Survey teams map corridors, quarries and forests from the air. One person drives to the site, unpacks the aircraft, flies it with a laser scanner and packs it again. They need a folding quadcopter with a lidar payload that fits in a car and also carries heavier payloads on other days.

Batteries and payload must change by hand, without tools. Folding must need no tools either, and the propellers stay on. The aircraft lands on rough ground and flies in rain. It must see obstacles on all six sides and take its position and heading from satellites. The failure of any one battery must not bring it down. The lidar needs a free view of the ground, out to the horizon on both sides.

| Need | Target or limit |
|---|---|
| Yearly volume | 5,000 aircraft |
| Heaviest payload | 2.7 kg |
| Take-off mass with that payload | 10 kg at most |
| Full thrust, against that aircraft's weight | at least 1.8 times |
| Hover with the lidar, 20% charge left | at least 25 min |
| Firm, level landing | 600 N |
| Folded, with propellers, legs and lidar on | at most 700 x 500 x 480 mm |
| Clearance under the lidar on the ground | at least 75 mm |
| Protection against dust and water | IP45 |
| Battery failure | hover on what remains |
| Obstacle sensing | ahead, behind, left, right, up, down |
| Position and heading | from satellites |
| Lidar's view | no part of the aircraft at or below the horizon |
| Folding, battery and payload changes | by hand |

---

## What the limits ask of the rotors

I aim at 7.3 kg with a lidar payload of about 1.0 kg. With 2.7 kg it is then 9.0 kg, or 88 N: 22 N for each rotor in hover.

Hover time sets the propeller size, because the ideal power for a given thrust falls as the diameter grows. The sides of the aircraft set the other limit: front and rear rotors stand about 605 mm apart.

| Propeller | Result |
|---|---|
| 15 inch (381 mm) | 1.4 times the power of 21 inch; about 23 min, too short |
| **21 inch (533 mm)** | about 31 min; tips pass 70 mm apart |
| 24 inch (610 mm) | neighbouring discs overlap |

I estimate 47 N a rotor at 4,800 rpm and 1.4 N m. Torque follows thrust, so hovering at 9.0 kg takes 1.4 x 22/47 = 0.66 N m. The motor gives 0.7 N m steadily and 1.4 at peak, without a gear. That is 6% to spare in hover, on an estimate, and a heavy payload, 106 mm ahead of the middle, loads the front motors more: their torque and heat must be worked out before release. Its speed constant is 130 rpm/V, so 4,800 rpm takes 37 V, below the packs' nominal 46 V. At full thrust the shaft takes 1.4 N m x 503 rad/s = 704 W; the motor is rated for 750 W.

The rotors hang under the arms, which leaves the tops of the pods free for aerials. The two satellite aerials stand on the rear pods, about 645 mm apart, for heading. The front pods carry the radio aerials. Each rotor leans 3 degrees to help yaw.

## Two packs, either of which can hover

Two packs of 12 cells hold 2 x 5.935 Ah x 46 V = 546 Wh. One large pack would be simpler, but its failure ends the flight. Hovering at 9.0 kg takes about 910 W at the shafts. At an assumed 85% efficiency and with 50 W for electronics, that is about 24 A at 46 V, inside one pack's 60 A fuse. Ideal diodes keep a dead pack from loading the good one.

Full thrust, which is for seconds only, sets the fuses, because a blown one can bring the aircraft down. From low packs, at 12 x 3.5 V = 42 V, a motor draws 704 W / 0.85 / 42 V = 20 A and each pack gives 40 A; fuses of 15 A and 30 A could blow. Loaded to three quarters, each arm needs 20 / 0.75 = 27 A and each pack 40 / 0.75 = 53 A, so I fit 30 A and 60 A. The leads are AWG14 to the arms and AWG12 to the packs, in silicone, and the boards' plugs and copper are chosen to match. On one pack the flight controller limits the current to 0.75 x 60 = 45 A.

Pegs centre each pack before its contacts meet. One latch holds both: two disc springs press it home with 50 N against the foam gaskets round the contacts.

## Folding arms that would otherwise collide

| Hinge pins | Result |
|---|---|
| Upright | front and rear arms sweep the same level beside the body and cross |
| **Leaning, 11 degrees front, 15 rear** | front pods end 60 mm above the arm plane, rear pods 75 mm below |

The rear arms fold first, each through 108 degrees. The blades fold back beside the arms.

Thrust bends a front hinge with 47 N x 0.308 m = 14.5 N m. A bare hinge isn't enough: 0.05 mm of play across lugs 20 mm apart lets the motor move by 0.8 mm. A sleeve therefore slides over the joint and twists tight on a 2.5 degree cone. Unlocking takes a 67 degree turn and a 16 mm slide. A ball ratchet keeps it shut.

The arm is a 22 mm carbon tube with a 1 mm wall. At the mouth of its socket the moment is 47 N x 0.261 m = 12.3 N m; over 331 mm³ that is 37 MPa.

## Legs, and what the scanner sees

A 600 N landing puts 300 N on each leg. Where the strut leaves its ferrule, the lever is 100 mm: 30 N m over 331 mm³ gives 90 MPa. Each skid takes about 142 N at its rear foot, 141 mm from its tee: 20 N m over 215 mm³, or 93 MPa. At the hip it is 300 N x 0.134 m = 40 N m, which the two M4 screws hold 10 mm below the upper edge of the frame's pad: about 2 kN each. These screws run into the metal frame, not the shell.

The scanner spins about a fore-and-aft axis in front of the payload case. Its window starts 9.5 mm ahead of the feet, so legs and skids stay out of a scan straight sideways and down.

## A payload that twists on

At full thrust a 2.7 kg payload pulls with 2.7 x 188/9.0 = 56 N. It hangs on a round port: two keys allow one orientation, a ring turns 90 degrees under two pins, and a sprung button locks the ring. Four rubber dampers carry the port's plate. Pins through them stop the plate after 4 mm if a damper tears.

## Pieces and processes

At 5,000 aircraft a year there are 20,000 arms and 40,000 blades, so moulds and dies pay. Mouldings get draft and nearly even walls. Castings get cut seats only where bearings, tubes, pins and mating parts need them.

| Pieces | Material | Process |
|---|---|---|
| Belly, deck, spine, bulkhead, nose | PA6-GF30 | injection moulded |
| Roof tray, top cover; pack cases and caps | PC-ABS; PC-ABS V0 | injection moulded |
| Pods, blades, leg collars, tees, latch, lock ring | PA6-GF30 | injection moulded |
| Lock sleeves | PBT-GF30, keeps its bore in the damp | injection moulded |
| Antenna posts, dishes, radomes | ASA | injection moulded |
| Frame, hinge halves, motor bases and bells, hubs, leg sockets, payload castings | aluminium A380 | die-cast, seats cut |
| Hub plates, damper plate | aluminium 5052-H32 | stamped |
| Heat sink | aluminium 6063-T6 | extruded, sawn |
| Motor shafts; leg ferrules | stainless 303; aluminium 6061-T6 | turned |
| Feet, button boots; dampers, port covers | EPDM; silicone | compression moulded |
| Pads and gaskets | foam | die-cut |
| Circuit boards | FR4 | populated, reflowed |

Carbon tubes, bearings, stators and magnets, meshes, cells, cameras, range sensors and the lidar are bought.

## Wires through a moving hinge

Each arm carries a power pair, three signal wires and an aerial lead through its tube to the pod. The wires pass 15 mm from the hinge axis, so folding asks for 15 mm x 1.88 rad = 28 mm more length. The harness has 30 mm of slack between its grommets. With only 2 mm to spare, a tolerance for its length is still to be set.

## Assembly and service

Arms are built and wired on the bench, then screwed to the frame, which already carries the power and flight boards. Belly and payload mount follow, then the deck with spine, bulkhead and cooler, then roof and nose. Legs, propellers, packs and payload come last. The shell seams close on a sealant that peels off, so the hull can be reopened.

Water that gets in leaves through slots 0.8 mm wide, moulded in the hull and milled in the motor bases. Round drains of 4 mm and 2.6 mm would let in the 1 mm wire that IP45 keeps out. So would bare vents in the motor bells: a dish of woven steel mesh with 0.8 mm openings is glued in behind them before the magnets go in. Surface tension can hold water back in the slots, up to 2 x 0.072 N/m / 0.8 mm = 180 Pa or 18 mm of it, and the speed controllers lie 1 mm above the floor of their pods. So water can reach the controllers: a wick must draw it out of the slots, or the controllers must be potted. Neither is in the model yet. Then the draining has to be tested, with the motors still and running.

## Check against the brief

| Target | Verdict |
|---|---|
| 5,000 a year | met by the chosen processes |
| 2.7 kg payload, 10 kg take-off | mass met, 9.0 kg; the front motors' torque and heat to be worked out; the dampers' hold at full thrust, 22 N each at the rear, to be tested |
| Thrust 1.8 times weight | to be tested; 188/88 = 2.1 |
| 25 min hover | to be tested; about 31 min |
| 600 N landing | to be tested; 90 MPa in the strut, 93 in the skid |
| Folded size | met, about 620 x 420 x 430 mm |
| 75 mm clearance | met, 90 mm; 86 with the dampers at their stops |
| IP45 | to be tested; drains and bell mesh open 0.8 mm, too narrow for a 1 mm wire; wicks or potting to be added against water held in the pods; the motors' cooling behind the mesh, the draining through the slots and water to be tested |
| Hover after a battery failure | to be tested; 24 A on a 60 A fuse |
| Six-sided sensing | met, a camera pair and range sensing each way |
| Satellite position and heading | to be tested |
| Lidar's view | met straight sideways and down; missed for beams that rake back more than about 8 degrees, which meet the feet. The skids must end further back, as the lidar's rearmost beam asks. How far has to be worked out: a beam at 20 degrees asks for some 50 mm, but the rear arms, which fold first, bring the weight forward. Standing on rough ground is then to be tested |
| Changes by hand | no tools needed; the torque that frees a sleeve from its cone is to be worked out, and the force to push a pack off its contacts is to be tested |

These weak spots stay open:

- The plastic sleeve takes only about a third of the hinge's bending by my estimate. The pin and its eye carry some 10 N m; their stress and fatigue need a sum before release.
- The hinge's 2 N m friction insert must hold an unlocked arm, estimated at 1.3 N m. Its torque needs proof.
- The motors have no shaft seal, and need one if water gets past the bearings' own seals. The packs have no heater for frost; the buyer has yet to say how cold it gets.
- Nothing reports an open battery latch, and the packs have no grip. Both packs could slide out in flight, so a switch must keep the motors from starting until the latch is shut. Its place by the latch, out in the rain, and its lead to the flight board have to be worked out. Each pack must get a grip.
- The payload cable suits this lidar, not a payload that draws 4 A. That would take thicker wires and more than the present 2 A converter; what the heavier payloads draw is a question for the buyer.

## What can still drop the packs or block the lidar

The model that follows still has the latch without a switch and the long skids. Both hold up its release: the latch because people may stand below, the skids because they miss the brief.

design.py (build123d, millimetres) builds the pieces and their assembly, and ends with product, the parts list, where each made piece names the folder of its shop programs. Its other words: bodies: what moves as one, the first standing still; joins: how the copies of a body hold; joints: a tree, each at 0 in the pose drawn; stops: copies that meet at the end of a range; followers: pushed along until they touch; order: each copy with the way it comes from, and how far; show: about six seconds of the product at work; limbs: a latch, tab or flap that bends as part of its piece; yearly: how many are made in a year; spec: the ratings, loads, sizes and flows of such a product; drives: what moves each axis; tools: tool points with their payload; balances: it walks, flies, swims or balances; harnesses: wires and cables with their ends, holds and runs, cut to length. Part 1 of 4:

FILE: design.py
"""Folding survey quadcopter with a mapping lidar. +X is its right, +Y its nose."""
from math import copysign, cos, hypot, radians, sin, sqrt, tan

from build123d import *


def both(half):
    """Points of the right half, followed by their mirror images."""
    return [*half, *[(-p[0], *p[1:]) for p in reversed(half) if p[0]]]


# ---- Common sizes
WALL, DRAFT = 1.8, 1.5  # mouldings
INSIDE_R, RIB_R = WALL / 2, 0.5  # inside corners of mouldings, and the roots of their ribs
SHUT_OFF = 3.5  # lean of the faces on which the halves of a mould meet
CAST_WALL, CAST_DRAFT = 2.5, 2  # die castings
CLEAR = {2: 2.4, 2.5: 2.9, 3: 3.4, 4: 4.5}  # ISO 273 clearance holes
PILOT = {2.2: 1.7, 2.9: 2.3}  # for thread-forming screws
PCB = 1.6
BEAD = 0.9  # rebates and grooves of the sealant in the seams
WAVE_GAP = 0.7  # fitted height of the spring washers of blades and latch
SHOULDER_L, SHOULDER_THREAD = 10, 5.5  # pivot screw of the latch
LATCH_SPRING = (5.2, 10, 0.25)  # bore, outside and thickness of DIN 2093 C 10; two, rim to rim, hold the packs home

# ---- Hull
BELLY_Z, ARM_Z, DECK_Z = 255, 280, 302
CHINE_Z = 267
HULL_PLAN = both([(34, -119, 4), (60, -95, 6), (60, 88, 10), (34, 124, 6)])  # right half: x, y, corner radius
BELLY_PLAN = both([(31, -117, 4), (54, -96, 6), (54, 87, 10), (31, 120, 6)])
STUB_ROWS = [(-70, 21.5, 24, 21), (-42, 21, 24, 21), (-24, 20.5, 22, 20), (-22, 19, 19.4, 17.7), (-12, 18, 17, 16)]  # from the hinge: station, half width, depth, height
STUB_CORNER, DRAINS = 11, [(-30.5, y) for y in (-7.5, -2.5, 2.5, 7.5)]
DRAIN_SLOT = (7, 0.8)  # too narrow for a 1 mm wire
STUB_BLEND = 0.6  # how far the blend in the step of a stub runs onto each face
HULL_SCREWS = [(29, -110), (49, -60), (49, -38), (49, 45), (20, 113)]
WELL_D, WELL_BORE, WELL_FLOOR = 9.4, 6.2, 2
HULL_RIBS = (-35, 28, 66)
RANGE_X, RANGE_Y, RANGE_D = 24.5, -78, 21
LAMP_D = 14
DOWN_CAMERA = (39, -93)
BEACON_AT, BEACON_D = (5, -102), 6
VENT_AT, VENT_SIZE = (26, -48), (24, 10)
PORT_COVER = (15, 24)
PORT_SIZE, COVER_STUD, COVER_STUD_D = (12, 13.4), (0, 9.4), 2
PANEL_X, PANEL_Y, PANEL_RETURN = 20, (-27, 100), 10
FLUTE_X, FLUTE_Y = 14, (-5, 45)
GROMMET_AT, GROMMET_HOLE, PORT_CABLE_D = (0, 88), 13, 3.9

# ---- Inner frame
FRAME_Z, FRAME_TOP, FRAME_BOSS_TOP = 268.5, 287.5, 288
FRAME_RIM, KEEL_Z, KEEL_PITCH, HORN_KEEL_Z, SILL_Z = 4, 258.3, 10, 262, 274
FRAME_PLAN = both([(35, -113, 4), (51.5, -92, 4), (51.5, -34, 4), (56.8, -26, 8), (56.8, 20, 8), (51.5, 28, 4), (51.5, 90, 4), (35, 116, 4)])
FRAME_WINDOWS = [(14, -104, -90), (40, -82, -52), (32, -44, -29), (32, 23, 46), (44, 54, 76), (14, 80, 104)]  # half width, from y, to y
HORN_HALF, HORN_END, HORN_START = 14.5, -17, {"front": -63, "rear": -49}
POWER_BOARD, POWER_Y, POWER_Z = (86, 112), 11, 274.5
INLET_AT, LEAD_HOLE = (15.5, 50.5), 2.2  # the battery plugs on the power board; holes of the heavy pins in the packs
BOARD_SCREWS = [(38, -16), (38, 22)]
STACK = 12
FLIGHT_BOARD, FLIGHT_Y, FLIGHT_Z = (86, 66), 3, POWER_Z + PCB + STACK
BELLY_BOARD_Z, BELLY_BOARD_SCREWS = 265, [(20, -97), (42, -69)]
BELLY_BOARD_PLAN = [(20, -107, 2), (22, -102, 1.5), (46, -100, 3), (46, -64, 3), (12, -64, 2), (10, -39, 3)]

# ---- Arms: X runs outward from the hinge, the arm folds toward +Y
HINGE_AT = {"front": (93, 137), "rear": (79, -132)}
HEADING = {"front": 31.5, "rear": -36}
ARM_LENGTH = {"front": 308, "rear": 285}
HINGE_LEAN = {"front": 11, "rear": -15}  # the rear arms fold first and low, the front arms over them
FOLD, PARK = 108, {"front": 30, "rear": 26}  # folded blades stand PARK outward of their arm
CANT = 3  # the rotors lean, for yaw
ARMS = [("front", 1), ("front", -1), ("rear", -1), ("rear", 1)]  # motors 1 to 4
TUBE_D, TUBE_WALL, TUBE_START, TUBE_SHORT = 22, 1, 24, 19
PIVOT_Y, PIVOT_D, LUG_R, LUG_HALF, EYE_R, EYE_HALF = 15, 5, 5.5, 12, 7, 7.5
STOP_Y, HEEL_R = 15.8, 9  # a heel on the knuckle's eye lands on a pad of the root and ends the fold
BUSH_D, BUSH_HALF, FORK_HALF, FORK_END, TUBE_PIN_X = 9, 8, 8.05, 5, 36
BUSH_SEAT = BUSH_D - 0.01  # for the knurled friction insert
COLLAR_R, COLLAR_START, SCARF_START, SCARF_END, KNUCKLE_END = 15.5, -14, 6, 22.5, 47
LOCK_TAPER, LOCK_GRIP = 2.5, 0.04  # the locked sleeve is this much tight on its cone
LOCK_RAMP, LOCK_ANGLE, LOCK_RESERVE = 15, 20, 1.7  # its pin then stands part way up a ramp, whose rest takes up 0.15 more of bore
CLICK_X, CLICK_ANGLE, CLICK_PITCH, CLICKS, CLICK_DEPTH = 33, 135, 10, range(-2, 5), 0.4  # ratchet of the sleeve
PLUNGER_D, PLUNGER_L, PLUNGER_BALL, PLUNGER_STROKE = 4, 4.5, 3, 0.7
TANG_R, TANG_END, EAR_HALF = 8.5, -38, 2
ROOT_SCREWS = [(x, y) for x in (-34, -20) for y in (-11.7, 11.7)]
SLEEVE_R, SLEEVE_START, SLEEVE_LIP, SLEEVE_END, SLEEVE_FLUTES = 19, 8.7, 50.7, 51.8, 8
SLEEVE_PIN_X, SLEEVE_TRAVEL, SLEEVE_TWIST, GROOVE_R = 27.5, 16, 67, 12.3

# ---- Motor pod: origin where the motor's axis meets the arm's
POD_R, POD_Z, BARREL_R, BARREL_START = 33, -30, 14.3, -43
CLAMP_SCREWS = [(x, s * y) for x, y in ((-38.5, 14.8), (-23, 14.8), (-7.5, 15.6)) for s in (-1, 1)]
PEG_X = -30
POD_STEP_X = -33.2  # the inboard corners have a tapering chamfer that starts here, for the mould's parting to lean
POD_RING, POD_RING_ROOM = (62, 1), 0.8  # O-ring round the speed controller
MOTOR_SCREWS = [(x, y) for x in (-17, 17) for y in (-22, 22)]
ANTENNA_X, ANTENNA_SEAT, SPIGOT_R, MAST_R = 16, 20, 7.5, 9.6
POST_TOP, RTK_Z, RTK_TOP, RTK_R = 89, 37, 71, 23.5
POD_LAMP_Z = -8
LINK_FOOT, RTK_FOOT = ANTENNA_SEAT + 8, RTK_Z + 1.8
BUNG_X, BUNG_L, BUNDLE_D = -25, 5, 7.2  # grommets of the arm's harness
ESC_Z, ESC_SCREWS = -29, [(0, -22), (0, 22)]
ESC_PAD = (12, 30, 1.25)  # thermal pad under the bridge, squeezed by 20%
ESC_PLAN = [(9, -26, 2), (11.5, -16, 2), (23.5, -15, 2), (23.5, 15, 2), (11.5, 16, 2), (9, 26, 2),
            (-9, 26, 2), (-11.5, 16, 2), (-25, 14, 2), (-25, -14, 2), (-11.5, -16, 2), (-9, -26, 2)]

# ---- Motor
FLANGE_Z, SPIGOT_D, SPIGOT_Z = -35, 24, -49
STATOR_D, STATOR_Z, STATOR_H, COIL, SLOTS, POLES = 60, -46.5, 9, 1.8, 24, 28
BEARING, INNER_RING_D = (8, 19, 6), 11.5  # 698, sealed
BEARING_SEATS, JOURNAL = (BEARING[1] - 0.01, BEARING[1] + 0.02), BEARING[0] - 0.01  # only the lower outer ring is pressed
BEARING_Z, PRELOAD_GAP = (SPIGOT_Z, -38.6), 1.6
RING_Z, RING_BORE = (-49, -35.6), 63.6
WEB_R, WEB_Z = 7.2, (BEARING_Z[0] + BEARING[2], BEARING_Z[1] - PRELOAD_GAP)  # shoulder between the lower ring and the preload spring
BELL_Z, BELL_HUB_Z, SPOKES = -56, -50, 6
LEAD_X, LEAD_SLOT = 27.3, (6.2, 13, 2.9)
POD_DRAINS = [(0, -28.3), (0, 28.3)]

# ---- Propeller 21 x 10 inch
PROP_R, BLADE_PIVOT, ROOT_D, ROOT_T = 266.5, 22, 17, 5.3
PIVOT_BOSS, PIVOT_HOLE, PIVOT_THREAD = 7.85, 8, 10  # the blades swing on bosses of the hub
HUB_BAR, HUB_SCREW_X, WASHER_T, CLAMP_T = 6, 8.5, 1, 2
BLADE_Z = BELL_Z - HUB_BAR - WASHER_T - ROOT_T / 2
CLAMP_Z = BLADE_Z - ROOT_T / 2 - WASHER_T - WAVE_GAP
BLADE_SWING = (106, 110)  # back and forward, until the root meets the hub
ROTOR_ANGLE = (119.5, 60.5, 128.5, 51.5)
BLADE_ROWS = [  # radius; leading edge y, z; trailing edge y, z; thickness
    (31, 7.5, 0, -7.5, 0, 4.8), (34, 10, 1.8, -12, -3, 5), (38, 14, 4.5, -23, -10.5, 4.8), (45, 15.5, 6.8, -32, -15.7, 4.4),
    (57, 16, 7.8, -36, -16.7, 4.1), (78, 15.5, 7.5, -36, -15.5, 3.9), (110, 14.5, 6.5, -31.5, -10.5, 3.6),
    (150, 13.5, 5.5, -25, -5.3, 3.1), (190, 12, 5, -19, -1.8, 2.6), (230, 11, 4.5, -13, 0.2, 2.2)]
TIP_ROW = (PROP_R, -10, 5.4, -15, 4.7, 1.2)
EDGE_LAND = 0.8

# ---- Legs: Z runs up the strut from where it meets the hull
LEG_TOP, LEG_SPLAY = (70, -3, 277), 24.6
STRUT_D, SKID_D, SKID_LENGTH, SKID_Y, FOOT_D = 22, 18, 318, -11, 26
SKID_Z = FOOT_D / 2
LEG_LENGTH = (LEG_TOP[2] - SKID_Z) / cos(radians(LEG_SPLAY))
SOCKET_R, NECK_R, SOCKET_END, NECK_END, STUD_Z = 15, 13.6, -32, -48, -40
STRUT_TOP, STRUT_SHORT = -3, 11
LEG_PAD_X, LEG_SCREW_Y = 57, 20
TWIST, STUD_D, POCKET = 60, 3, 0.3  # bayonets of the legs
STUD_SEAT = STUD_D - 0.03  # for knurled pins
COLLAR_TOP, COLLAR_LIP, WING_TIP, WING_Z = SOCKET_END - POCKET - 0.1, -52.8, 26, -47
FERRULE = (STRUT_D + 0.16, 2 * NECK_R - 0.2, NECK_END - 3, NECK_END)  # bore, outside, from, to
FERRULE_SEAT, FERRULE_SPIGOT, FERRULE_L = 24, 23.96, 5
TEE_HALF, TEE_BRANCH = 23, 42

# ---- Battery bay
SPINE_HALF, SPINE_Y, ROOF_Z = 6, (-117, 51), 401
SPINE_SCREWS, BULKHEAD_SCREWS = (-95, -35, 25), (322, 381)
PACK_W, PACK_H, PACK_L, CAP_L = 59.4, 98.2, 167, 15
PACK_X, PACK_Y = 36.4, SPINE_Y[0]
PACK_CHINE, PACK_BROW, PACK_LINE_Z = (11, 16), 9, 31
CELLS = (48, 136, 80)  # 12 pouch cells
CELL_Y, CELL_Z, TAB_X, TAB_Z, BLADES_X = 13, 53.4, 16, (-10, 28), (-9, -3.5, 0, 3.5, 9)
CELL_PAD, END_PAD, CRADLE_T = (100, 60, 5), (40, 26, 4), 10  # foam round the cells, squeezed by about 30%
CRADLE = [(2.4, 2.5, 0.5), (146, 1.25, 0.5), (146, 17, 2), (15, 17, 2), (15, 80, 2), (2.4, 80, 0.5)]  # y, z
CRADLE_X, SIDE_PAD_Y, TOP_PAD_Y = (-11.5, 0, 11.5), 80, (54, 82, 110)
PACK_DRAFT, CAP_WALL, BOARD_PEGS = 0.5, 2.2, [(19.5, -32.5), (19.5, 32.5)]
GUIDE_Z, GUIDE_D, GUIDE_L = (8, 90), 5.2, 11  # pegs that centre a pack before its contacts meet
GUIDE_SLOT = 1  # the upper peg's pocket is this much longer than wide, and takes up the scatter of the pegs' distance
CONTACT_GASKET, GASKET_WINDOW = (31, 15, 1.5), (22, 7.6, 1)  # it seals the contacts and presses the pack against the latch
CONTACT_Z, CONTACT_SIZE = 24, (26, 10)  # above the deck
LATCH_Z, LATCH_HALF, LATCH_W, LATCH_HUB, LATCH_DEPTH, LATCH_LEAD = 347, 27, 11.6, 13.2, 14, 0.7
LATCH_TURN, LATCH_STOP_R, LATCH_STOP_W, LATCH_STOP_H, LATCH_STOP_ARC = 90, 4.6, 2, 4, 120
CATCH_TOP, CATCH_SIZE = LATCH_Z - LATCH_HUB / 2 - 0.2, (11, 7, 2)
TONGUE_L, TONGUE_T, TONGUE_BEND = 32, 2.2, 5  # the catch stands on a tongue of the spine
RAIL_Y = (-100, 38)

# ---- Nose
NOSE_HALF, NOSE_Y = 54, 53
NOSE_ROWS = [(DECK_Z, 119), (352, 121), (368, 128), (394, 144), (ROOF_Z, 143)]  # height, front
NOSE_CHAMFER = (14, 9)
NOSE_SCREWS, NOSE_SEAT = [(48.4, 308), (48.4, 395)], 1.4
GRILLE_Y, GRILLE_Z, LOUVRES = (64, 92), (314, 390), 17
SINK_HALF, SINK_Y, FIN_TIP, FAN_Z, FINS = 28, (89, 95), 69, 351, 6
SINK_SCREWS = [(18, 83)]
CORE_Y, CORE_Z, CORE_BOARD = SINK_Y[1] + 3, 358, (60, 70)
CORE_SCREWS = [(24, -30), (24, 16)]
PILOT_CAMERA_Z = 382
CABLE_WAY_Y, ROOF_WAY_X, KERB = 104, -35, 2.8
NOSE_FOOT = both([(53.3, 51.6), (52.8, 93.5, 2), (35, 118.3, 2)])  # outer edges of the beads under and over the nose
NOSE_HEAD = both([(53.3, 51.6), (52.3, 123, 2), (34.8, 141.6, 2)])
DUCT_Z, DUCT_END, DUCT_WALL = (334, 388), 49.2, 1.2

# ---- Roof
SEAM_Z, TOP_Z = 414, 428
ROOF_PLAN = both([(33, -119, 4), (57, -101, 5), (57, -62, 8), (62, -50, 8), (62, 82, 8), (57, 92, 8), (57, 122, 6), (38, 144, 6)])
VISION_Z, TOP_SEAT = 407.4, 3.2
LID_INSIDE = [(x, y, 8) for x, y, _ in ROOF_PLAN]  # set in under the chamfer, its corners stay round
ROOF_SCREWS = [(25, -100), (48, -25), (48, 60), (24, 122)]
LENS_D, RANGER = 9, (22, 8)
ROOF_CAMERAS = [(44, -115, -90), (57, -84, 0), (57, 106, 0), (44, 138, 90)]  # x, y, direction of view
ROOF_RANGERS = [(0, -119, -90), (62, 15, 0), (0, 144, 90), (-62, 15, 180)]
UP_CAMERA, UP_RANGER_Y, UP_BEACON_Y, UP_LAMP_Y, BUTTON_Y = (34, 92), 92, -60, 60, -85

# ---- Payload mount and payload
DAMPERS = [(55, 77), (55, 208)]
BRACKET_POSTS, CROSSBAR_Y = [(42, 89), (32, 108)], 108
BRACKET_Z, PLATE_Z, PLATE_T, DAMPER_NECK = 236, 216, 2, 8
PORT_Y, LOCK_D, LOCK_TOP, LOCK_H = 106, 50, 214.3, 24
PORT_TWIST = 90
PLUG_D, PLUG_NECK, PLUG_Z, PLUG_SHOULDER, NECK_STUD_Z, KEY_R = 44, 41, 200, 211, 196.5, 15
PORT_KEYS = [(KEY_R, 0), (0, KEY_R)]  # a quarter turn apart: the payload goes on one way only
CATCH_Z, CATCH_D, CATCH_L, CATCH_PIN, CATCH_STROKE = 206.8, 6, 12, 4, 3.2  # sprung button that locks the ring
PORT_SCREWS = [(x, y) for x in (-12, 12) for y in (-12, 12)]
CONTACT_D, LEAD_WAY, DAMPER_BORE = 20, 14, 4.4
PLUG_FLAT, NECK_FLAT = 9, 6  # clock the two contact blocks
DAMPER_END, TETHER_SLACK = (BRACKET_Z - PLATE_Z + PLATE_T) / 2 + 2, 4
CASE_W, CASE_H, CASE_CORNER, CASE_Y, CASE_Z, CASE_WALL = 98, 100, 18, (79, 135), 140, 1.6
COVER_T = 5
GASKET_INSETS, GASKET_T, GASKET_ROOM = (0.1, 2), 1, 0.7
CASE_SCREWS = [(x, z) for x in (-40, 40) for z in (-41, 41)]
SCANNER_R, SCANNER_BASE, SCANNER_L, SCANNER_SLOTS, SCANNER_PITCH = 44, 27, 74, 11, 10
SCANNER_SCREWS = [(x, z) for x in (-22, 22) for z in (-28, 28)]
SCANNER_LEAD = (-34, 0)
MAP_LENS_Y, MAP_LENS_D = 109, 32
CAMERA_SCREWS = [(29, -16)]
LOGGER_Y, LOGGER_Z, LOGGER_BOARD, LOGGER_SCREWS = 97, 22, (-43, 43, -23, 15), [(-37, -6), (36, -10), (-11, 10)]
DOOR_AT, START_AT = (93, 163), (18, 168)


# ---- Sketches and features that many pieces share
def slope(angle):
    return tan(radians(angle))


def oblong(x0, x1, y0, y1, r=0):
    return [(x0, y0, r), (x1, y0, r), (x1, y1, r), (x0, y1, r)]


def centred(w, h, r=0, at=(0, 0)):
    return oblong(at[0] - w / 2, at[0] + w / 2, at[1] - h / 2, at[1] + h / 2, r)


def outline(points, plane=Plane.XY, inset=0):
    """A sketch through corners (u, v) or (u, v, radius), set in by inset."""
    flat = [Vector(p[0], p[1]) for p in points]
    sense = sum(a.cross(b).Z for a, b in zip(flat, flat[1:] + flat[:1]))
    corners = []
    for k, here in enumerate(flat):
        back, on = (flat[k - 1] - here).normalized(), (flat[(k + 1) % len(flat)] - here).normalized()
        half, middle = radians(back.get_angle(on)) / 2, (back + on).normalized()
        convex = 1 if on.cross(back).Z * sense > 0 else -1
        tip = here + middle * (convex * inset / sin(half))
        if len(points[k]) > 2 and points[k][2]:
            r = max(points[k][2] - convex * inset, 0.3)
            corners.append([tip + back * (r / tan(half)), tip + middle * (r / sin(half) - r), tip + on * (r / tan(half))])
        else:
            corners.append([tip])
    edges = []
    for corner, following in zip(corners, corners[1:] + corners[:1]):
        if len(corner) > 1:
            edges.append(Edge.make_three_point_arc(*corner))
        edges.append(Edge.make_line(corner[-1], following[0]))
    return Face(Wire(edges)).moved(plane.location)


def stepped(points, levels, plane=Plane.XY):
    """A body through one outline at levels (height, inset)."""
    return Solid.make_loft([outline(points, plane.offset(z), inset).outer_wire() for z, inset in levels], ruled=True)


def pad(points, z0, z1, draft=0, plane=Plane.XY, inset=0):
    """An extrusion from z0 to z1 that narrows by its draft."""
    if draft:
        return stepped(points, [(z0, inset), (z1, inset + abs(z1 - z0) * slope(draft))], plane)
    return Solid.extrude(outline(points, plane.offset(z0), inset), plane.z_dir * (z1 - z0))


def turned(profile, plane=Plane.XY):
    """A profile of (radius, height) revolved about the plane's normal."""
    return Solid.revolve(outline(profile, Plane.XZ), 360, Axis.Z).moved(plane.location)


def pins(places, d, z0, z1, draft=0, plane=Plane.XY):
    """A pattern of bosses or holes, d across at z0."""
    profile = [(0, z0), (d / 2, z0), (d / 2 - abs(z1 - z0) * slope(draft), z1), (0, z1)]
    return [turned(profile, Plane(plane.location * Pos(x, y))) for x, y in places]


def posts(places, d, tip, root, draft=1, plane=Plane.XY, r=INSIDE_R):
    """A pattern of bosses, d across at the tip, that blend into the wall at their root."""
    foot, sunk = d / 2 + abs(root - tip) * slope(draft), root + copysign(0.5, root - tip)
    profile = [(0, tip), (d / 2, tip), (foot, root, r), (foot + r + 0.05, root), (foot, sunk), (0, sunk)]
    return [turned(profile, Plane(plane.location * Pos(x, y))) for x, y in places]


def cross_rib(y, length, thick, root, crest):
    """A rib along X that blends into the wall at its root."""
    sunk, toe = root + copysign(0.5, root - crest), thick / 2 + RIB_R + 0.05
    section = both([(toe, sunk), (toe, root), (thick / 2, root, RIB_R), (thick / 2 - abs(crest - root) * slope(1), crest)])
    return pad(section, -length, length, plane=Plane(Pos(0, y) * SIDE.location)) & pad(centred(length, 4 * toe, at=(0, y)), sunk, crest, 1)


def rounded(room, toward, r=INSIDE_R):
    """A pocket with a fillet round its floor, the face that lies farthest toward a direction."""
    return room.fillet(r, room.faces().sort_by(Axis((0, 0, 0), toward))[-1].edges())


def blended(room, heights):
    """A pocket with fillets along its level edges at these heights."""
    return room.fillet(INSIDE_R, [edge for z in heights for edge in room.edges().filter_by_position(Axis.Z, z - 0.01, z + 0.01)])


def countersink(place, d):
    """A 90 degree mouth, d across at place, whose -Z goes in."""
    return turned([(0, -d / 2), (d / 2 + 0.2, 0.2), (0, 0.2)], Plane(place))


def bar(a, b, width):
    """The outline of a strip from a to b."""
    k = width / 2 / hypot(b[0] - a[0], b[1] - a[1])
    u, v = (a[1] - b[1]) * k, (b[0] - a[0]) * k
    return [(a[0] - u, a[1] - v), (b[0] - u, b[1] - v), (b[0] + u, b[1] + v), (a[0] + u, a[1] + v)]


def around(shape, count, start=0, axis=Axis.Z):
    return [shape.rotate(axis, start + 360 * k / count) for k in range(count)]


CUT = Mode.SUBTRACT
SIDE = Plane.YZ  # u = y, v = z, normal +x
BACK = Plane.XZ  # u = x, v = z, normal -y


# ---- Where the limbs stand
def fold_side(end, side):
    return side if end == "rear" else -side


def arm_heading(end, side):
    return HEADING[end] if side > 0 else 180 - HEADING[end]


def arm_place(end, side):
    return Pos(side * HINGE_AT[end][0], HINGE_AT[end][1], ARM_Z) * Rot(Z=arm_heading(end, side))


ARM = [arm_place(*arm) for arm in ARMS]
HINGE = [a * Rot(X=HINGE_LEAN[e] if fold_side(e, s) > 0 else 180 - HINGE_LEAN[e]) for a, (e, s) in zip(ARM, ARMS)]
POD = [a * Pos(ARM_LENGTH[e], 0, 0) * Rot(X=-CANT * fold_side(e, s)) for a, (e, s) in zip(ARM, ARMS)]
ROTOR = [p * Rot(Z=angle - arm_heading(*arm)) for p, angle, arm in zip(POD, ROTOR_ANGLE, ARMS)]
BLADE = [r * Rot(Z=turn) * Pos(BLADE_PIVOT, 0, 0) for r in ROTOR for turn in (0, 180)]
HIP = [Pos(0, LEG_TOP[1], 0) * Rot(Z=turn) * Pos(LEG_TOP[0], 0, LEG_TOP[2]) for turn in (0, 180)]
SPLAY = Plane(Rot(Y=-LEG_SPLAY))
LEG = [hip * SPLAY.location for hip in HIP]
SKID_X = LEG_TOP[0] + LEG_LENGTH * sin(radians(LEG_SPLAY))
PACK = [Pos(side * PACK_X, PACK_Y, DECK_Z) for side in (1, -1)]
PORT = Pos(0, PORT_Y, 0)
DOWN, AFT, FORE = Rot(X=180), Rot(X=90), Rot(X=-90)  # where they turn +Z
LATCH = Pos(0, SPINE_Y[0], LATCH_Z) * AFT
CASE = Plane((0, CASE_Y[1], CASE_Z), x_dir=(1, 0, 0), z_dir=(0, -1, 0))  # on the case's front face, looking aft
CASE_L = CASE_Y[1] - CASE_Y[0]


# ---- Hull
DECK_WAYS = [oblong(-26, 26, NOSE_Y + 2.5, NOSE_Y + 15, 2), centred(24, 13, 3, (0, CABLE_WAY_Y))]


def stubs(up, wall=0):
    """The halves of the four arm stubs above (up = 1) or below the seam; with a wall, the rooms in them."""
    rows = []
    for x, half, depth, height in STUB_ROWS:
        x -= wall * (1 if x == STUB_ROWS[-1][0] else 0.6 * (x > STUB_ROWS[1][0]))
        rows.append(Vector(x, half - wall, (height if up > 0 else depth) - wall))
    k = 2 if wall else 3  # the hollow corner of the step, which is blended
    start, end = (rows[k] + (row - rows[k]).normalized() * STUB_BLEND for row in (rows[k - 1], rows[k + 1]))
    runs = [([*rows[:k], start], True), ([start, (start + rows[k] * 2 + end) / 4, end], False), ([end, *rows[k + 1:]], True)]
    stub = Solid() + [Solid.make_loft([outline(both([(w, 0), (w - h * slope(DRAFT), up * h, STUB_CORNER - wall)]), SIDE.offset(x)).outer_wire()
                                       for x, w, h in run], ruled) for run, ruled in runs]
    return [stub.moved(place) for place in ARM]


def belly_body(wall=0):
    lean = (ARM_Z - CHINE_Z) * slope(DRAFT)
    levels = [(BELLY_PLAN, BELLY_Z + wall, 0.8 * wall), (HULL_PLAN, CHINE_Z, wall + lean), (HULL_PLAN, ARM_Z, wall)]
    return Solid.make_loft([outline(plan, Plane.XY.offset(z), inset).outer_wire() for plan, z, inset in levels], ruled=True)


def deck_body(wall=0):
    return stepped(HULL_PLAN, [(ARM_Z, wall), (DECK_Z - 1 - wall, wall + 0.55), (DECK_Z - wall, wall + 1.5)])


def root_holes():
    return [pins([(0, 0)], 2 * COLLAR_R + 0.2, COLLAR_START - 0.3, 0, plane=SIDE)[0].moved(place) for place in ARM]


LEG_FLANGE = [(-25, -9, 3), (0, -12.5, 30), (25, -9, 3), (25.4, 1), (25, 11, 3), (0, 15.5, 30), (-25, 11, 3), (-25.4, 1)]


def leg_notches(play=0.3):
    return [pad(LEG_FLANGE, LEG_PAD_X - LEG_TOP[0] - 1, 0, plane=SIDE, inset=-play).moved(hip) for hip in HIP]


def hull_rebate():
    return [room & pad(centred(400, 400), ARM_Z - BEAD, ARM_Z) for room in (belly_body(BEAD), *stubs(-1, BEAD))]


def make_hull_sealant():
    """A bead in the rebate of the belly's rim that goes on round the arm roots and the leg sockets."""
    wall = HULL_PLAN[1][0] - LEG_TOP[0]
    with BuildPart() as part:
        add(hull_rebate())
        add([belly_body(WALL), *stubs(-1, WALL)], mode=CUT)
        add([pins([(0, 0)], 2 * COLLAR_R + 0.2, COLLAR_START + 0.6, STUB_ROWS[-1][0], plane=SIDE)[0].moved(place) for place in ARM])
        add([pad(LEG_FLANGE, wall - 2.8, wall - 0.6, plane=SIDE, inset=-0.3).moved(hip) for hip in HIP])
        add([*leg_notches(0), *[pins([(0, 0)], 2 * COLLAR_R, COLLAR_START - 0.3, 0, plane=SIDE)[0].moved(place) for place in ARM]], mode=CUT)
    return part.part


def belly_openings():
    low, high = BELLY_Z - 1, BELLY_Z + WALL + 1
    return [*pins(both([(RANGE_X, RANGE_Y)]), RANGE_D + 0.2, low, high), *pins([(0, RANGE_Y)], LAMP_D + 0.2, low, high),
            *pins(both([DOWN_CAMERA]), LENS_D + 0.2, low, high), *pins(both([BEACON_AT]), BEACON_D + 0.2, low, high),
            *pins([GROMMET_AT], GROMMET_HOLE, low, high), pad(centred(*PORT_SIZE, 2, (0, VENT_AT[1])), low, high),
            *pins([(0, VENT_AT[1] - COVER_STUD[1])], COVER_STUD_D, low, high), *[pad(centred(*VENT_SIZE, 2.5, at), low, high) for at in both([VENT_AT])]]


def make_belly():
    floor = BELLY_Z + WALL
    with BuildPart() as part:
        add([belly_body(), *stubs(-1)])
        add([rounded(belly_body(WALL), (0, 0, -1)), *stubs(-1, WALL)], mode=CUT)
        add(hull_rebate(), mode=CUT)
        add([cross_rib(y, 108, 1.2, floor, floor + 5) for y in HULL_RIBS])
        add([pad(oblong(x - 2.4, x + 2.4, PANEL_Y[0] - 1, PANEL_Y[1] + 1), floor - 0.5, floor + 0.7, 20) for x in (-PANEL_X, PANEL_X)])
        add([pad(oblong(s * (PANEL_RETURN - 1), s * PANEL_X, PANEL_Y[0] - 1, PANEL_Y[0] + 3.6), floor - 0.5, floor + 0.7, 20) for s in (-1, 1)])
        add([post & belly_body(WALL / 2) for post in posts(both(HULL_SCREWS), WELL_D, FRAME_Z, floor)])
        add(posts(both(BELLY_BOARD_SCREWS), 4.6, BELLY_BOARD_Z, floor, r=RIB_R))
        add(posts(both(BRACKET_POSTS), 7.6, BELLY_Z + 8, floor))
        add([*root_holes(), *leg_notches(), *belly_openings()], mode=CUT)
        add([pad(centred(*DRAIN_SLOT, at=at), -24, -19, 1, Plane(place)) for place in ARM for at in DRAINS], mode=CUT)
        add([pad(oblong(s * PANEL_RETURN, s * PANEL_X, PANEL_Y[0], PANEL_Y[0] + 2.6), BELLY_Z - 0.1, BELLY_Z + 0.7, 10) for s in (-1, 1)], mode=CUT)
        add([pad(oblong(x - 1.3, x + 1.3, *span), BELLY_Z - 0.1, BELLY_Z + 0.7, 10)
             for at, span in ((PANEL_X, PANEL_Y), (FLUTE_X, FLUTE_Y)) for x in (-at, at)], mode=CUT)
        add(pins(both(HULL_SCREWS), WELL_BORE, FRAME_Z - WELL_FLOOR, BELLY_Z - 1, -1), mode=CUT)
        add(pins(both(HULL_SCREWS), CLEAR[3], BELLY_Z, FRAME_Z), mode=CUT)
        add(pins(both(BELLY_BOARD_SCREWS), PILOT[2.2], BELLY_BOARD_Z, floor + 1), mode=CUT)
        add(pins(both(BRACKET_POSTS), 4, BELLY_Z, BELLY_Z + 8), mode=CUT)  # for M3 heat-set inserts
    return part.part


def make_deck():
    ceiling = DECK_Z - WALL
    foot = PACK_W / 2 - PACK_CHINE[0] + 0.45
    with BuildPart() as part:
        add([deck_body(), *stubs(1)])
        add([blended(deck_body(WALL), [ceiling - 1, ceiling]), *stubs(1, WALL)], mode=CUT)
        add([cross_rib(y, 116.5, 1.2, ceiling, ceiling - 3) for y in (-80, -49, 34)])
        add(posts(both(HULL_SCREWS), WELL_D, FRAME_BOSS_TOP, ceiling))
        add([pad([(x + s * foot, DECK_Z - 0.5), (x + s * (foot + 2.6), DECK_Z - 0.5), (x + s * (foot + 2.5), DECK_Z + 2.8), (x + s * (foot + 1.6), DECK_Z + 2.8)],
                 -RAIL_Y[1], -RAIL_Y[0] - 8, plane=BACK) for x in (-PACK_X, PACK_X) for s in (-1, 1)])  # battery rails
        add([*root_holes(), *leg_notches()], mode=CUT)
        add(pins(both(HULL_SCREWS), WELL_BORE, FRAME_BOSS_TOP + WELL_FLOOR, DECK_Z + 1, -1), mode=CUT)
        add(pins([*both(HULL_SCREWS), *both(SINK_SCREWS), *[(0, y) for y in SPINE_SCREWS]], CLEAR[3], FRAME_BOSS_TOP, DECK_Z + 1), mode=CUT)
        add([pad(plan, DECK_Z - 0.5, DECK_Z + KERB, 2, inset=-1.4) for plan in DECK_WAYS])
        add([*[pad(plan, ceiling - 1, DECK_Z + KERB, -1) for plan in DECK_WAYS], nose_bead(NOSE_FOOT, DECK_Z, -1)], mode=CUT)
    return part.part


def frame_holes():
    """Tapped holes: the place of the mouth (its -Z goes in), thread, depth."""
    roots = [(seat * Pos(x, y, -EAR_HALF), x == ROOT_SCREWS[-1][0]) for seat in ROOT_SEAT for x, y in ROOT_SCREWS]
    return [*[(Pos(x, y, FRAME_BOSS_TOP), 3, 7) for x, y in both(HULL_SCREWS)],
            *[(Pos(x, y, FRAME_Z) * Rot(X=180), 3, 7) for x, y in both(HULL_SCREWS)],
            *[(Pos(x, y, POWER_Z), 3, 8) for x, y in both(BOARD_SCREWS)],
            *[(mouth, 2.5, 9.5 if outer and mouth.position.Z < ARM_Z - EAR_HALF else 6.9) for mouth, outer in roots],  # right through at a seat's low outer corner
            *[(hip * Pos(LEG_PAD_X - LEG_TOP[0], y, 1) * Rot(Y=90), 4, 11) for hip in HIP for y in (-LEG_SCREW_Y, LEG_SCREW_Y)]]


ROOT_SEAT = [h * Rot(X=0 if fold_side(*arm) > 0 else 180) for h, arm in zip(HINGE, ARMS)]


def bores(holes):
    return [pins([(0, 0)], d, 0.5, -depth, plane=Plane(place))[0] for place, d, depth in holes]


def frame_casting():
    top = FRAME_Z + CAST_WALL
    uphill = [sin(radians(HINGE_LEAN[end] * fold_side(end, side))) for end, side in ARMS]  # the leaning screws run toward the seat's high side
    horns = [(HORN_START[end], Plane(place * Pos(0, 3.6 * lean, -ARM_Z))) for place, (end, _), lean in zip(ARM, ARMS, uphill)]
    troughs = [Plane(place * Pos(0, 2 * lean, -ARM_Z)) for place, lean in zip(ARM, uphill)]
    heel, half = TANG_END - 2, TANG_R - 0.3
    wings = [oblong(s * 45, s * (LEG_PAD_X + 0.4), LEG_TOP[1] - 25, LEG_TOP[1] + 25, 1.5) for s in (-1, 1)]
    with BuildPart() as part:
        add(pad(FRAME_PLAN, top, FRAME_TOP, CAST_DRAFT))
        add(stepped(FRAME_PLAN, [(top, FRAME_RIM + 1), (top + 1, FRAME_RIM), (FRAME_TOP, FRAME_RIM - 0.7)]), mode=CUT)
        add([pad(oblong(start, HORN_END, -HORN_HALF, HORN_HALF, 1.5), top, FRAME_TOP, CAST_DRAFT, plane) for start, plane in horns])
        add([pad(oblong(heel, 0, -half, half), top, FRAME_BOSS_TOP, -3, plane) for plane in troughs], mode=CUT)  # for the root's tang
        add([pad(oblong(-70, heel + 1, -7, 7), SILL_Z, FRAME_BOSS_TOP, -3, plane) for plane in troughs], mode=CUT)  # cable way
        add([pad([(0, -EAR_HALF), (heel, -EAR_HALF, 2.5), (heel - 3, 16), (0, 16)], -20, 20, plane=BACK).moved(seat) for seat in ROOT_SEAT], mode=CUT)
        add([pad(FRAME_PLAN, top, FRAME_Z, CAST_DRAFT), *[pad(oblong(start, HORN_END, -HORN_HALF, HORN_HALF, 1.5), top, FRAME_Z, CAST_DRAFT, plane) for start, plane in horns],
             *[pad(wing, top, FRAME_Z, CAST_DRAFT) for wing in wings]])
        add([pad(oblong(-w, w, y0, y1, 5), FRAME_Z - 1, top + 1, -5) for w, y0, y1 in FRAME_WINDOWS], mode=CUT)
        for y in range(-LEG_SCREW_Y, LEG_SCREW_Y + 1, KEEL_PITCH):  # keels from leg to leg
            loft([outline(centred(length, wide, 1, (0, LEG_TOP[1] + y)), Plane.XY.offset(z)) for z, length, wide in ((FRAME_Z, 2 * LEG_PAD_X - 1, 3.6), (KEEL_Z, 2 * LEG_PAD_X - 12, 2.6))], ruled=True)
        for _, plane in horns:  # keels under the roots' seats
            wedge = pad([(heel - 5, FRAME_Z), (heel - 3, HORN_KEEL_Z), (heel + 4, HORN_KEEL_Z), (heel + 21, FRAME_Z)], -20, 20, plane=BACK).moved(plane.location)
            add([wedge & pad(oblong(-60, 0, s * 7.4, s * (HORN_HALF - 0.3)), FRAME_Z, KEEL_Z, 3, plane) for s in (-1, 1)])
        add([pad(oblong(s * 54, s * (LEG_PAD_X + 0.4), LEG_TOP[1] - 18, LEG_TOP[1] + 18), top, FRAME_BOSS_TOP, 1) for s in (-1, 1)])
        add([pad(oblong(s * 49.5, s * (LEG_PAD_X + 0.4), LEG_TOP[1] + y - 4.2, LEG_TOP[1] + y + 4.2, 1.5), top, FRAME_BOSS_TOP, 1)
             for s in (-1, 1) for y in (-LEG_SCREW_Y, LEG_SCREW_Y)])
        add(pins(both(HULL_SCREWS), 7.2, top, FRAME_BOSS_TOP, 1.5) + pins(both(HULL_SCREWS), 7.2, top, FRAME_Z, CAST_DRAFT))
        add(pins(both(BOARD_SCREWS), 6.6, top, POWER_Z, 3))
    return part.part


def make_frame():
    with BuildPart() as part:
        add(frame_casting())
        add([pad(oblong(s * LEG_PAD_X, s * 70, LEG_TOP[1] - 30, LEG_TOP[1] + 30), BELLY_Z, DECK_Z) for s in (-1, 1)], mode=CUT)  # milled leg pads
        add(pins(both(HULL_SCREWS), 2.5, FRAME_Z, FRAME_BOSS_TOP), mode=CUT)
        add(bores(frame_holes()), mode=CUT)
    return part.part


def make_port_cover():
    """Rubber plug over the service sockets; z = 0 lies on the wall. A bead catches behind the wall, and a stud keeps it when it is open."""
    tab = 2 - PORT_COVER[1] / 2
    with BuildPart() as part:
        add([pad(centred(*PORT_COVER, 3), 0, 0.8, 20), pad(centred(9, 2, 0.6, (0, tab)), 0.5, 3, 5)])
        add(stepped(centred(*PORT_SIZE, 2), [(0, -0.15), (-WALL, -0.15), (-WALL - 0.3, -0.6), (-WALL - 1.3, 0.2)]))
        add(pad(centred(*PORT_SIZE, 2), -WALL - 1.3, -0.6, 3, inset=1.4), mode=CUT)
        r = COVER_STUD_D / 2
        add(turned([(0, 0), (r, 0), (r, -WALL), (r + 0.6, -WALL - 0.1), (r - 0.3, -WALL - 1.8), (0, -WALL - 1.8)], Plane(Pos(*COVER_STUD))))
    return part.part


# ---- Battery bay
def spine_holes():
    """Cored holes: the place of the mouth (its -Z goes in), diameter, depth."""
    return [*[(Pos(0, y, ROOF_Z), PILOT[2.9], 9) for y in SPINE_SCREWS], *[(Pos(0, y, DECK_Z) * Rot(X=180), PILOT[2.9], 9) for y in SPINE_SCREWS],
            *[(Pos(0, SPINE_Y[1], z) * Rot(X=-90), PILOT[2.9], 9) for z in BULKHEAD_SCREWS], (Pos(0, SPINE_Y[0], LATCH_Z) * Rot(X=90), 5, 8)]


def arc_rib(wide, high, arc):
    """A drafted rib with round ends, about the latch's axis and centred on +X."""
    top = wide / 2 - high * slope(1)
    section = outline([(LATCH_STOP_R - wide / 2, 0), (LATCH_STOP_R + wide / 2, 0), (LATCH_STOP_R + top, high), (LATCH_STOP_R - top, high)], Plane.XZ)
    ends = pins([(LATCH_STOP_R * cos(radians(arc / 2)), s * LATCH_STOP_R * sin(radians(arc / 2))) for s in (-1, 1)], wide - 0.02, 0, high, 1)
    return Solid.revolve(section, arc, Axis.Z).rotate(Axis.Z, -arc / 2).fuse(*ends)


def make_spine():
    columns, rows, rim = 4, 2, 2.2
    wide, high = (SPINE_Y[1] - SPINE_Y[0] - 2 * rim + 1.2) / columns, (ROOF_Z - DECK_Z - 2 * rim + 1.2) / rows
    bays = [centred(wide - 1.2, high - 1.2, 3, (SPINE_Y[0] + rim - 0.6 + wide * (i + 0.5), DECK_Z + rim - 0.6 + high * (k + 0.5))) for i in range(columns) for k in range(rows)]
    with BuildPart() as part:
        extrude(outline(oblong(*SPINE_Y, DECK_Z, ROOF_Z), SIDE), SPINE_HALF, both=True)
        add([rounded(pad(bay, s * WALL / 2, s * (SPINE_HALF + 0.1), -1, SIDE), (-s, 0, 0)) for bay in bays for s in (-1, 1)], mode=CUT)
        add([turned([(0, -1), (d / 2 + 1.9, -1), (d / 2 + 1.9, -depth - 0.8, 1), (0, -depth - 2)], Plane(place)) for place, d, depth in spine_holes()])
        add(bores(spine_holes()), mode=CUT)
        add(arc_rib(LATCH_STOP_W, LATCH_STOP_H, LATCH_STOP_ARC).moved(LATCH * Rot(Z=LATCH_TURN / 2)))  # stop of the latch
        rear, root = SPINE_Y[0] + TONGUE_T, CATCH_TOP - TONGUE_L
        slot = [(SPINE_Y[0] - 1, CATCH_TOP + 0.1), (rear + 0.1, CATCH_TOP + 0.1), (rear + 0.1, root, 1), (rear + 3.6, root, 1), (rear + 3.6, CATCH_TOP + 1.2, 0.5), (SPINE_Y[0] - 1, CATCH_TOP + 1.2)]
        add([pad(slot, 0, s * (SPINE_HALF + 0.1), -0.6, SIDE) for s in (-1, 1)], mode=CUT)
        add(pad(centred(*CATCH_SIZE[:2], 0.5, (0, CATCH_TOP - CATCH_SIZE[1] / 2)), -SPINE_Y[0], CATCH_SIZE[2] - SPINE_Y[0], 2, BACK))  # pressed flush, it lets the latch turn
    return part.part


def make_bulkhead():
    """Front wall of the battery bay, with the windows of the contact blocks."""
    contacts = both([(PACK_X, DECK_Z + CONTACT_Z)])
    with BuildPart() as part:
        add(pad(oblong(-NOSE_HALF, NOSE_HALF, DECK_Z, ROOF_Z), -SPINE_Y[1], -NOSE_Y, plane=BACK))
        add([pad(centred(90, 1.3, at=(0, z)), -NOSE_Y, -NOSE_Y - 3, 1, BACK) for z in (364, 375, 387)])
        r, guides = GUIDE_D / 2, both([(PACK_X, DECK_Z + z) for z in GUIDE_Z])
        add([turned([(0, 0), (r, 0), (r - 0.1, GUIDE_L - 3, 1), (r - 1.4, GUIDE_L, 0.5), (0, GUIDE_L)], Plane(Pos(x, SPINE_Y[1], z) * AFT)) for x, z in guides])
        add([*pins(guides, 2, -NOSE_Y, GUIDE_L - 4 - SPINE_Y[1], 1, BACK), *nose_uprights()], mode=CUT)
        add([pad(centred(*CONTACT_SIZE, 1, at), -SPINE_Y[1], -NOSE_Y, plane=BACK, inset=-0.2) for at in contacts], mode=CUT)
        add(pins([(x, z + dz) for x, z in contacts for dz in (-10, 10)], 5, -NOSE_Y, -NOSE_Y - 4, 1, BACK))
        add(pins([(x, z + dz) for x, z in contacts for dz in (-10, 10)], PILOT[2.2], -SPINE_Y[1], -NOSE_Y - 4, plane=BACK), mode=CUT)
        add(pins([(0, z) for z in BULKHEAD_SCREWS], CLEAR[3], -SPINE_Y[1], -NOSE_Y, plane=BACK), mode=CUT)
        add(pins(both(NOSE_SCREWS), 6.8, -NOSE_Y, -NOSE_Y - 1, 5, BACK))
        add(pins(both(NOSE_SCREWS), 4.6, -SPINE_Y[1], -SPINE_Y[1] - NOSE_SEAT, 2, BACK) + pins(both(NOSE_SCREWS), 2.5, -SPINE_Y[1], -NOSE_Y - 1, plane=BACK), mode=CUT)
    return part.part


PACK_SECTION = both([(PACK_W / 2 - PACK_CHINE[0], 0), (PACK_W / 2, PACK_CHINE[1]), (PACK_W / 2 - 0.8, PACK_H, 3)])
PACK_INSIDE = [(x, z, 3.6) for x, z, *_ in PACK_SECTION]  # set in by the wall, its corners stay round


def pack_room():
    """The inside of the pack's case, which opens toward its cap."""
    length = PACK_L - CAP_L
    room = pad(PACK_INSIDE, -length, -2.4, PACK_DRAFT, BACK, inset=1.2)
    room -= pad([(-1, PACK_H - PACK_BROW - 5), (PACK_BROW + 5, PACK_H + 1), (-1, PACK_H + 1)], -PACK_W, PACK_W, plane=SIDE)
    return room.fillet(INSIDE_R, room.edges().filter_by_position(Axis.Y, 0, 2 * PACK_BROW))


def pack_line():
    return pad([(-0.1, PACK_LINE_Z - 0.5), (0.4, PACK_LINE_Z - 0.3), (0.4, PACK_LINE_Z + 0.3), (-0.1, PACK_LINE_Z + 0.5)], -PACK_W / 2, PACK_W / 2, plane=SIDE)


def make_pack_case():
    """Origin: the middle of the lower rear edge."""
    with BuildPart() as part:
        add(pad(PACK_SECTION, 0, CAP_L - PACK_L, plane=BACK))
        add(pad(both([(PACK_W / 2 - 0.3, 0), (PACK_W / 2, PACK_CHINE[1])]), 0, -3, plane=BACK) & pad([(0, 0), (2.3, 0), (2.6, PACK_CHINE[1]), (0, PACK_CHINE[1])], -PACK_W, PACK_W, plane=SIDE))
        add([pad([(0, PACK_H - PACK_BROW - 0.7), (PACK_BROW + 1.7, PACK_H + 1), (-1, PACK_H + 1)], -PACK_W, PACK_W, plane=SIDE), pack_line()], mode=CUT)
        add(pack_room(), mode=CUT)
    return part.part


def guide_pockets():
    """A round pocket by the contacts, and an upright slot far from them."""
    r, depth = GUIDE_D / 2 + 0.05, GUIDE_L - 0.5
    near, far = (Plane(Pos(0, PACK_L, z) * AFT) for z in GUIDE_Z)
    return [turned([(0, 0), (r + 0.5, 0), (r, 0.5), (r - 0.1, depth, 0.5), (0, depth)], near),
            rounded(stepped(centred(2 * r, 2 * r + GUIDE_SLOT, r - 0.2), [(0, -0.5), (0.5, 0), (depth, 0.1)], far), (0, -1, 0), 0.5)]


def make_pack_cap():
    seam, pegs = PACK_L - CAP_L, [(x, CELL_Z + z) for x, z in both(BOARD_PEGS)]
    floor, boss, tip = WALL - PACK_L, GUIDE_D + 2.6, GUIDE_L + 0.8 - PACK_L
    with BuildPart() as part:
        add(stepped(PACK_SECTION, [(-seam, 0.5), (-seam - 0.6, 0), (1 - PACK_L, 0.3), (-PACK_L, 1.2)], BACK))
        add(pad(PACK_INSIDE, -seam, 1.5 - seam, 2, BACK, inset=1.3))  # spigot in the case
        add(rounded(pad(PACK_INSIDE, 1.5 - seam, floor, 1, BACK, inset=CAP_WALL), (0, 1, 0)), mode=CUT)
        add(posts([(0, GUIDE_Z[0])], boss, tip, floor, 1, BACK))
        add(pad(centred(boss, boss + GUIDE_SLOT, boss / 2 - 0.2, (0, GUIDE_Z[1])), tip, 1 - PACK_L, -1, BACK))
        fillet(part.edges(Select.NEW), RIB_R)
        add(posts(pegs, 3.4, -seam - PCB, floor, 0.5, BACK, RIB_R) + pins(pegs, 2.1, -seam - PCB, -seam, 2, BACK))  # the cells' foam presses the board onto these
        add([pad(centred(*CONTACT_SIZE, 1, (0, CONTACT_Z)), -seam, -PACK_L, plane=BACK, inset=-0.1), *guide_pockets()], mode=CUT)
    return part.part


def make_cell_pad():
    """Foam between cells and case."""
    with BuildPart() as part:
        extrude(outline(centred(*CELL_PAD[:2], 4)), CELL_PAD[2])
    return part.part


def make_end_pad():
    """Foam over the cells, and between them and the board."""
    with BuildPart() as part:
        extrude(outline(centred(*END_PAD[:2], 4)), END_PAD[2])
    return part.part


def make_cell_cradle():
    """Foam under and behind the cells."""
    with BuildPart() as part:
        extrude(outline(CRADLE), CRADLE_T)
    return part.part


def make_contact_gasket():
    with BuildPart() as part:
        extrude(outline(centred(*CONTACT_GASKET[:2], 4)), CONTACT_GASKET[2])
        extrude(outline(centred(*GASKET_WINDOW)), CONTACT_GASKET[2], mode=CUT)
    return part.part


def wall_inset(y):
    return 1.2 + (PACK_L - CAP_L - y) * slope(PACK_DRAFT)


SIDE_PADS = [Pos(s * (PACK_W / 2 - 0.37 - wall_inset(SIDE_PAD_Y)), SIDE_PAD_Y, CELL_Z) * Rot(0, -0.56 * s, -s * PACK_DRAFT) * Rot(Z=90 + 90 * s) * SIDE.location for s in (1, -1)]
END_PADS = [*[Pos(0, y, PACK_H - wall_inset(y)) * Rot(X=180 + PACK_DRAFT) for y in TOP_PAD_Y], Pos(0, PACK_L - CAP_L, CELL_Z + sum(TAB_Z) / 2) * AFT]

def make_latch():
    """Wing knob, whose bevel pushes the packs home; z points aft from the spine."""
    with BuildPart() as part:
        loft([outline(centred(2 * half, wide, 2.5), Plane.XY.offset(z))
              for z, half, wide in ((0, LATCH_HALF - 1.1, LATCH_W - 2.2), (LATCH_LEAD, LATCH_HALF, LATCH_W), (4, LATCH_HALF - 0.1, LATCH_W - 0.2), (LATCH_DEPTH, 12, 10))], ruled=True)
        add([*pins([(0, 0)], LATCH_HUB - 0.2, LATCH_LEAD, LATCH_DEPTH + 1, 1), stepped(centred(LATCH_HUB, LATCH_HUB, 1), [(0, 0.05), (LATCH_LEAD, 0), (3, 0.1)])])  # the square lies against the catch
        add(around(pad(oblong(7.5, 24.5, -3.8, 3.8, 1), 0, LATCH_DEPTH - 2.5, 3) & pad([(0, 0), (28, 0), (11.5, LATCH_DEPTH - 2.4), (0, LATCH_DEPTH - 2.4)], -5, 5, plane=BACK), 2), mode=CUT)
        add([*pins([(0, 0)], 5.15, 0, SHOULDER_L, -0.6), *pins([(0, 0)], 10.3, SHOULDER_L - WAVE_GAP, LATCH_DEPTH + 2, -0.6)], mode=CUT)
        add(arc_rib(LATCH_STOP_W + 0.4, LATCH_STOP_H + 0.3, LATCH_STOP_ARC + LATCH_TURN - 3), mode=CUT)
    return part.part


# ---- Nose
def nose_body(wall=0):
    sections = []
    for z, front in NOSE_ROWS:
        corner = front - NOSE_CHAMFER[1]
        half = NOSE_HALF - (corner - NOSE_Y) * slope(1)
        rear = NOSE_Y - 2 * wall
        sections.append(outline(both([(NOSE_HALF + 2 * wall * slope(1), rear), (half, corner, 8), (half - NOSE_CHAMFER[0], front, 8)]), Plane.XY.offset(z), wall).outer_wire())
    return Solid.make_loft(sections, ruled=True)


GRILLE_SIZE = (GRILLE_Y[1] - GRILLE_Y[0], GRILLE_Z[1] - GRILLE_Z[0])
GRILLE = [Pos(s * NOSE_HALF, NOSE_Y, sum(GRILLE_Z) / 2) * Rot(Z=s) * Pos(0, sum(GRILLE_Y) / 2 - NOSE_Y, 0) * Rot(Z=90 - s * 90) * SIDE.location for s in (1, -1)]


def nose_bead(plan, z, up):
    return pad(plan, z, z + up * 0.6, 5) - pad(plan, z, z + up * 0.6, -5, inset=BEAD)


def nose_uprights():
    x = NOSE_FOOT[0][0]
    return [pad([(s * x, NOSE_Y), (s * (x - BEAD), NOSE_Y), (s * (x - BEAD + 0.1), NOSE_Y - 0.6), (s * (x - 0.1), NOSE_Y - 0.6)], DECK_Z, ROOF_Z) for s in (-1, 1)]


def make_nose_sealant():
    """Beads in grooves of deck, bulkhead and roof."""
    with BuildPart() as part:
        add([nose_bead(NOSE_FOOT, DECK_Z, -1), *nose_uprights(), nose_bead(NOSE_HEAD, ROOF_Z, 1)])
    return part.part


def make_nose():
    with BuildPart() as part:
        add(nose_body())
        add(nose_body(2), mode=CUT)
        under, brow, over = (Vector(front - 2, z) for z, front in NOSE_ROWS[2:])
        toes = [brow + (end - brow).normalized() * 1.5 for end in (under, over)]
        blend = [(toes[0].X, toes[0].Y), (brow.X, brow.Y, 2 * WALL), (toes[1].X, toes[1].Y), (brow.X + 0.5, brow.Y)]
        add(pad(blend, -NOSE_HALF, NOSE_HALF, plane=SIDE) & nose_body(1))  # fillet inside the brow
        for z, up, (_, side, front, *_) in ((DECK_Z, 1, NOSE_FOOT), (ROOF_Z, -1, NOSE_HEAD)):  # shelves close the corners that stand out past deck and roof
            room = nose_body(2) & pad([(40, z + up * 0.9), (150, z + up * 2), (150, z + up * 5), (40, z + up * 5)], -NOSE_HALF, NOSE_HALF, plane=SIDE)
            wedge = (pad(oblong(-NOSE_HALF, NOSE_HALF, 80, 150), z, z + up * 4) & nose_body(0.5)) - rounded(room.solid(), (0, 0, -up))
            add([wedge & pad([(s * NOSE_HALF, side[1] - 6), (s * NOSE_HALF, 150), (s * (front[0] - 5), 150), (s * (front[0] - 5), front[1] + 1)], DECK_Z, ROOF_Z) for s in (-1, 1)])
        webs = [pad(centred(8, 1, at=(x + 4 * x / abs(x), z)), -NOSE_Y - 1, -150, -0.5, BACK) for x, z in both(NOSE_SCREWS)]
        add([rib & nose_body(1) for rib in pins(both(NOSE_SCREWS), 4.4, -NOSE_Y - 1, -150, -0.5, BACK) + webs])
        add(pins(both(NOSE_SCREWS), PILOT[2.2], -NOSE_Y, -NOSE_Y - 10, plane=BACK), mode=CUT)
        add([pad(centred(*GRILLE_SIZE, 3), 1, -2.3, plane=Plane(place), inset=-0.1) for place in GRILLE], mode=CUT)
        add(pins([(0, PILOT_CAMERA_Z)], 14.4, -120, -150, -1, BACK), mode=CUT)
    return part.part


def make_grille():
    """Its face lies 0.4 behind z = 0, the nose's surface; the flange lies behind the wall."""
    with BuildPart() as part:
        add(pad(centred(*GRILLE_SIZE, 3), -2, -0.4))
        add(pad(centred(GRILLE_SIZE[0] + 6, GRILLE_SIZE[1], 3), -2, -3.2))
        add([pad(centred(GRILLE_SIZE[0] - 5, 2, 0.6, (0, 4.2 * (k - LOUVRES // 2))), -3.3, 0, -2) for k in range(LOUVRES)], mode=CUT)
    return part.part


FAN_Y, DUCT_START = sum(SINK_Y) / 2 - 12, SINK_HALF + 10
DUCT_PLAN = oblong(FAN_Y - 15.5, FAN_Y + 16.5, *DUCT_Z, 3)


def make_fan_duct():
    """Leads the right grille's air to the fan, so that it can't draw its own exhaust."""
    floor = DUCT_START + DUCT_WALL
    with BuildPart() as part:
        add(pad(DUCT_PLAN, DUCT_END, DUCT_START, 1, SIDE))
        add(rounded(pad(DUCT_PLAN, DUCT_END, floor, 1, SIDE, DUCT_WALL), (-1, 0, 0), DUCT_WALL / 2), mode=CUT)
        add(pins([(FAN_Y, FAN_Z)], 27.5, DUCT_START, floor + 1, -1, SIDE) + pins(FAN_SCREWS, CLEAR[2.5], DUCT_START, floor, -1, SIDE), mode=CUT)
    return part.part


def sink_profile():
    """Extruded section (y, z): a pillar from deck to roof, with fins in the fan's stream."""
    back, front = SINK_Y
    web, toe = front - 2.5, SINK_SCREWS[0][1] - 5
    fins = [p for z in (FAN_Z + 5 * (k - (FINS - 1) / 2) for k in reversed(range(FINS))) for p in ((back, z + 0.8, 0.5), (FIN_TIP, z + 0.6, 0.4), (FIN_TIP, z - 0.6, 0.4), (back, z - 0.8, 0.5))]
    return [(toe, DECK_Z), (front, DECK_Z), (front, ROOF_Z), (toe, ROOF_Z), (toe, ROOF_Z - 4.5, 0.5), (web, ROOF_Z - 4.5, 2), (web, FAN_Z + 19, 1), (back, FAN_Z + 16, 1),
            *fins, (back, FAN_Z - 16, 1), (web, FAN_Z - 19, 1), (web, DECK_Z + 4.5, 2), (toe, DECK_Z + 4.5, 0.5)]


FAN_SCREWS = [(sum(SINK_Y) / 2, FAN_Z + dz) for dz in (-12, 12)]  # 30 mm fan, holes 24 apart
CORE = Plane((0, CORE_Y, CORE_Z), x_dir=(-1, 0, 0), z_dir=(0, 1, 0))


def sink_holes():
    return [*[(Pos(x, y, ROOF_Z), 3, 6) for x, y in both(SINK_SCREWS)], *[(Pos(x, y, DECK_Z) * Rot(X=180), 3, 6) for x, y in both(SINK_SCREWS)],
            *[(CORE.location * Pos(x, y, SINK_Y[1] - CORE_Y), 2.5, 4.5) for x, y in both(CORE_SCREWS)],
            *[(Pos(SINK_HALF, y, z) * Rot(Y=90), 2.5, 7) for y, z in FAN_SCREWS]]


def make_heat_sink():
    with BuildPart() as part:
        extrude(outline(sink_profile(), SIDE), SINK_HALF, both=True)
        add(bores(sink_holes()), mode=CUT)
    return part.part


# ---- Roof
def looking(x, y, way):
    """The place of a sensor in the roof's seam; its +Z is the way it looks."""
    return Pos(x, y, SEAM_Z) * Rot(Z=way) * SIDE.location


ROOF_EYES = [looking(s * x, y, way if s > 0 else 180 - way) for x, y, way in ROOF_CAMERAS for s in (1, -1)]
ROOF_WINDOWS = [looking(*ranger) for ranger in ROOF_RANGERS]
RANGER_SECTION = both([(RANGER[0] / 2 - 0.3, -RANGER[1] / 2, 1.5), (RANGER[0] / 2, 0), (RANGER[0] / 2 - 0.3, RANGER[1] / 2, 1.5)])
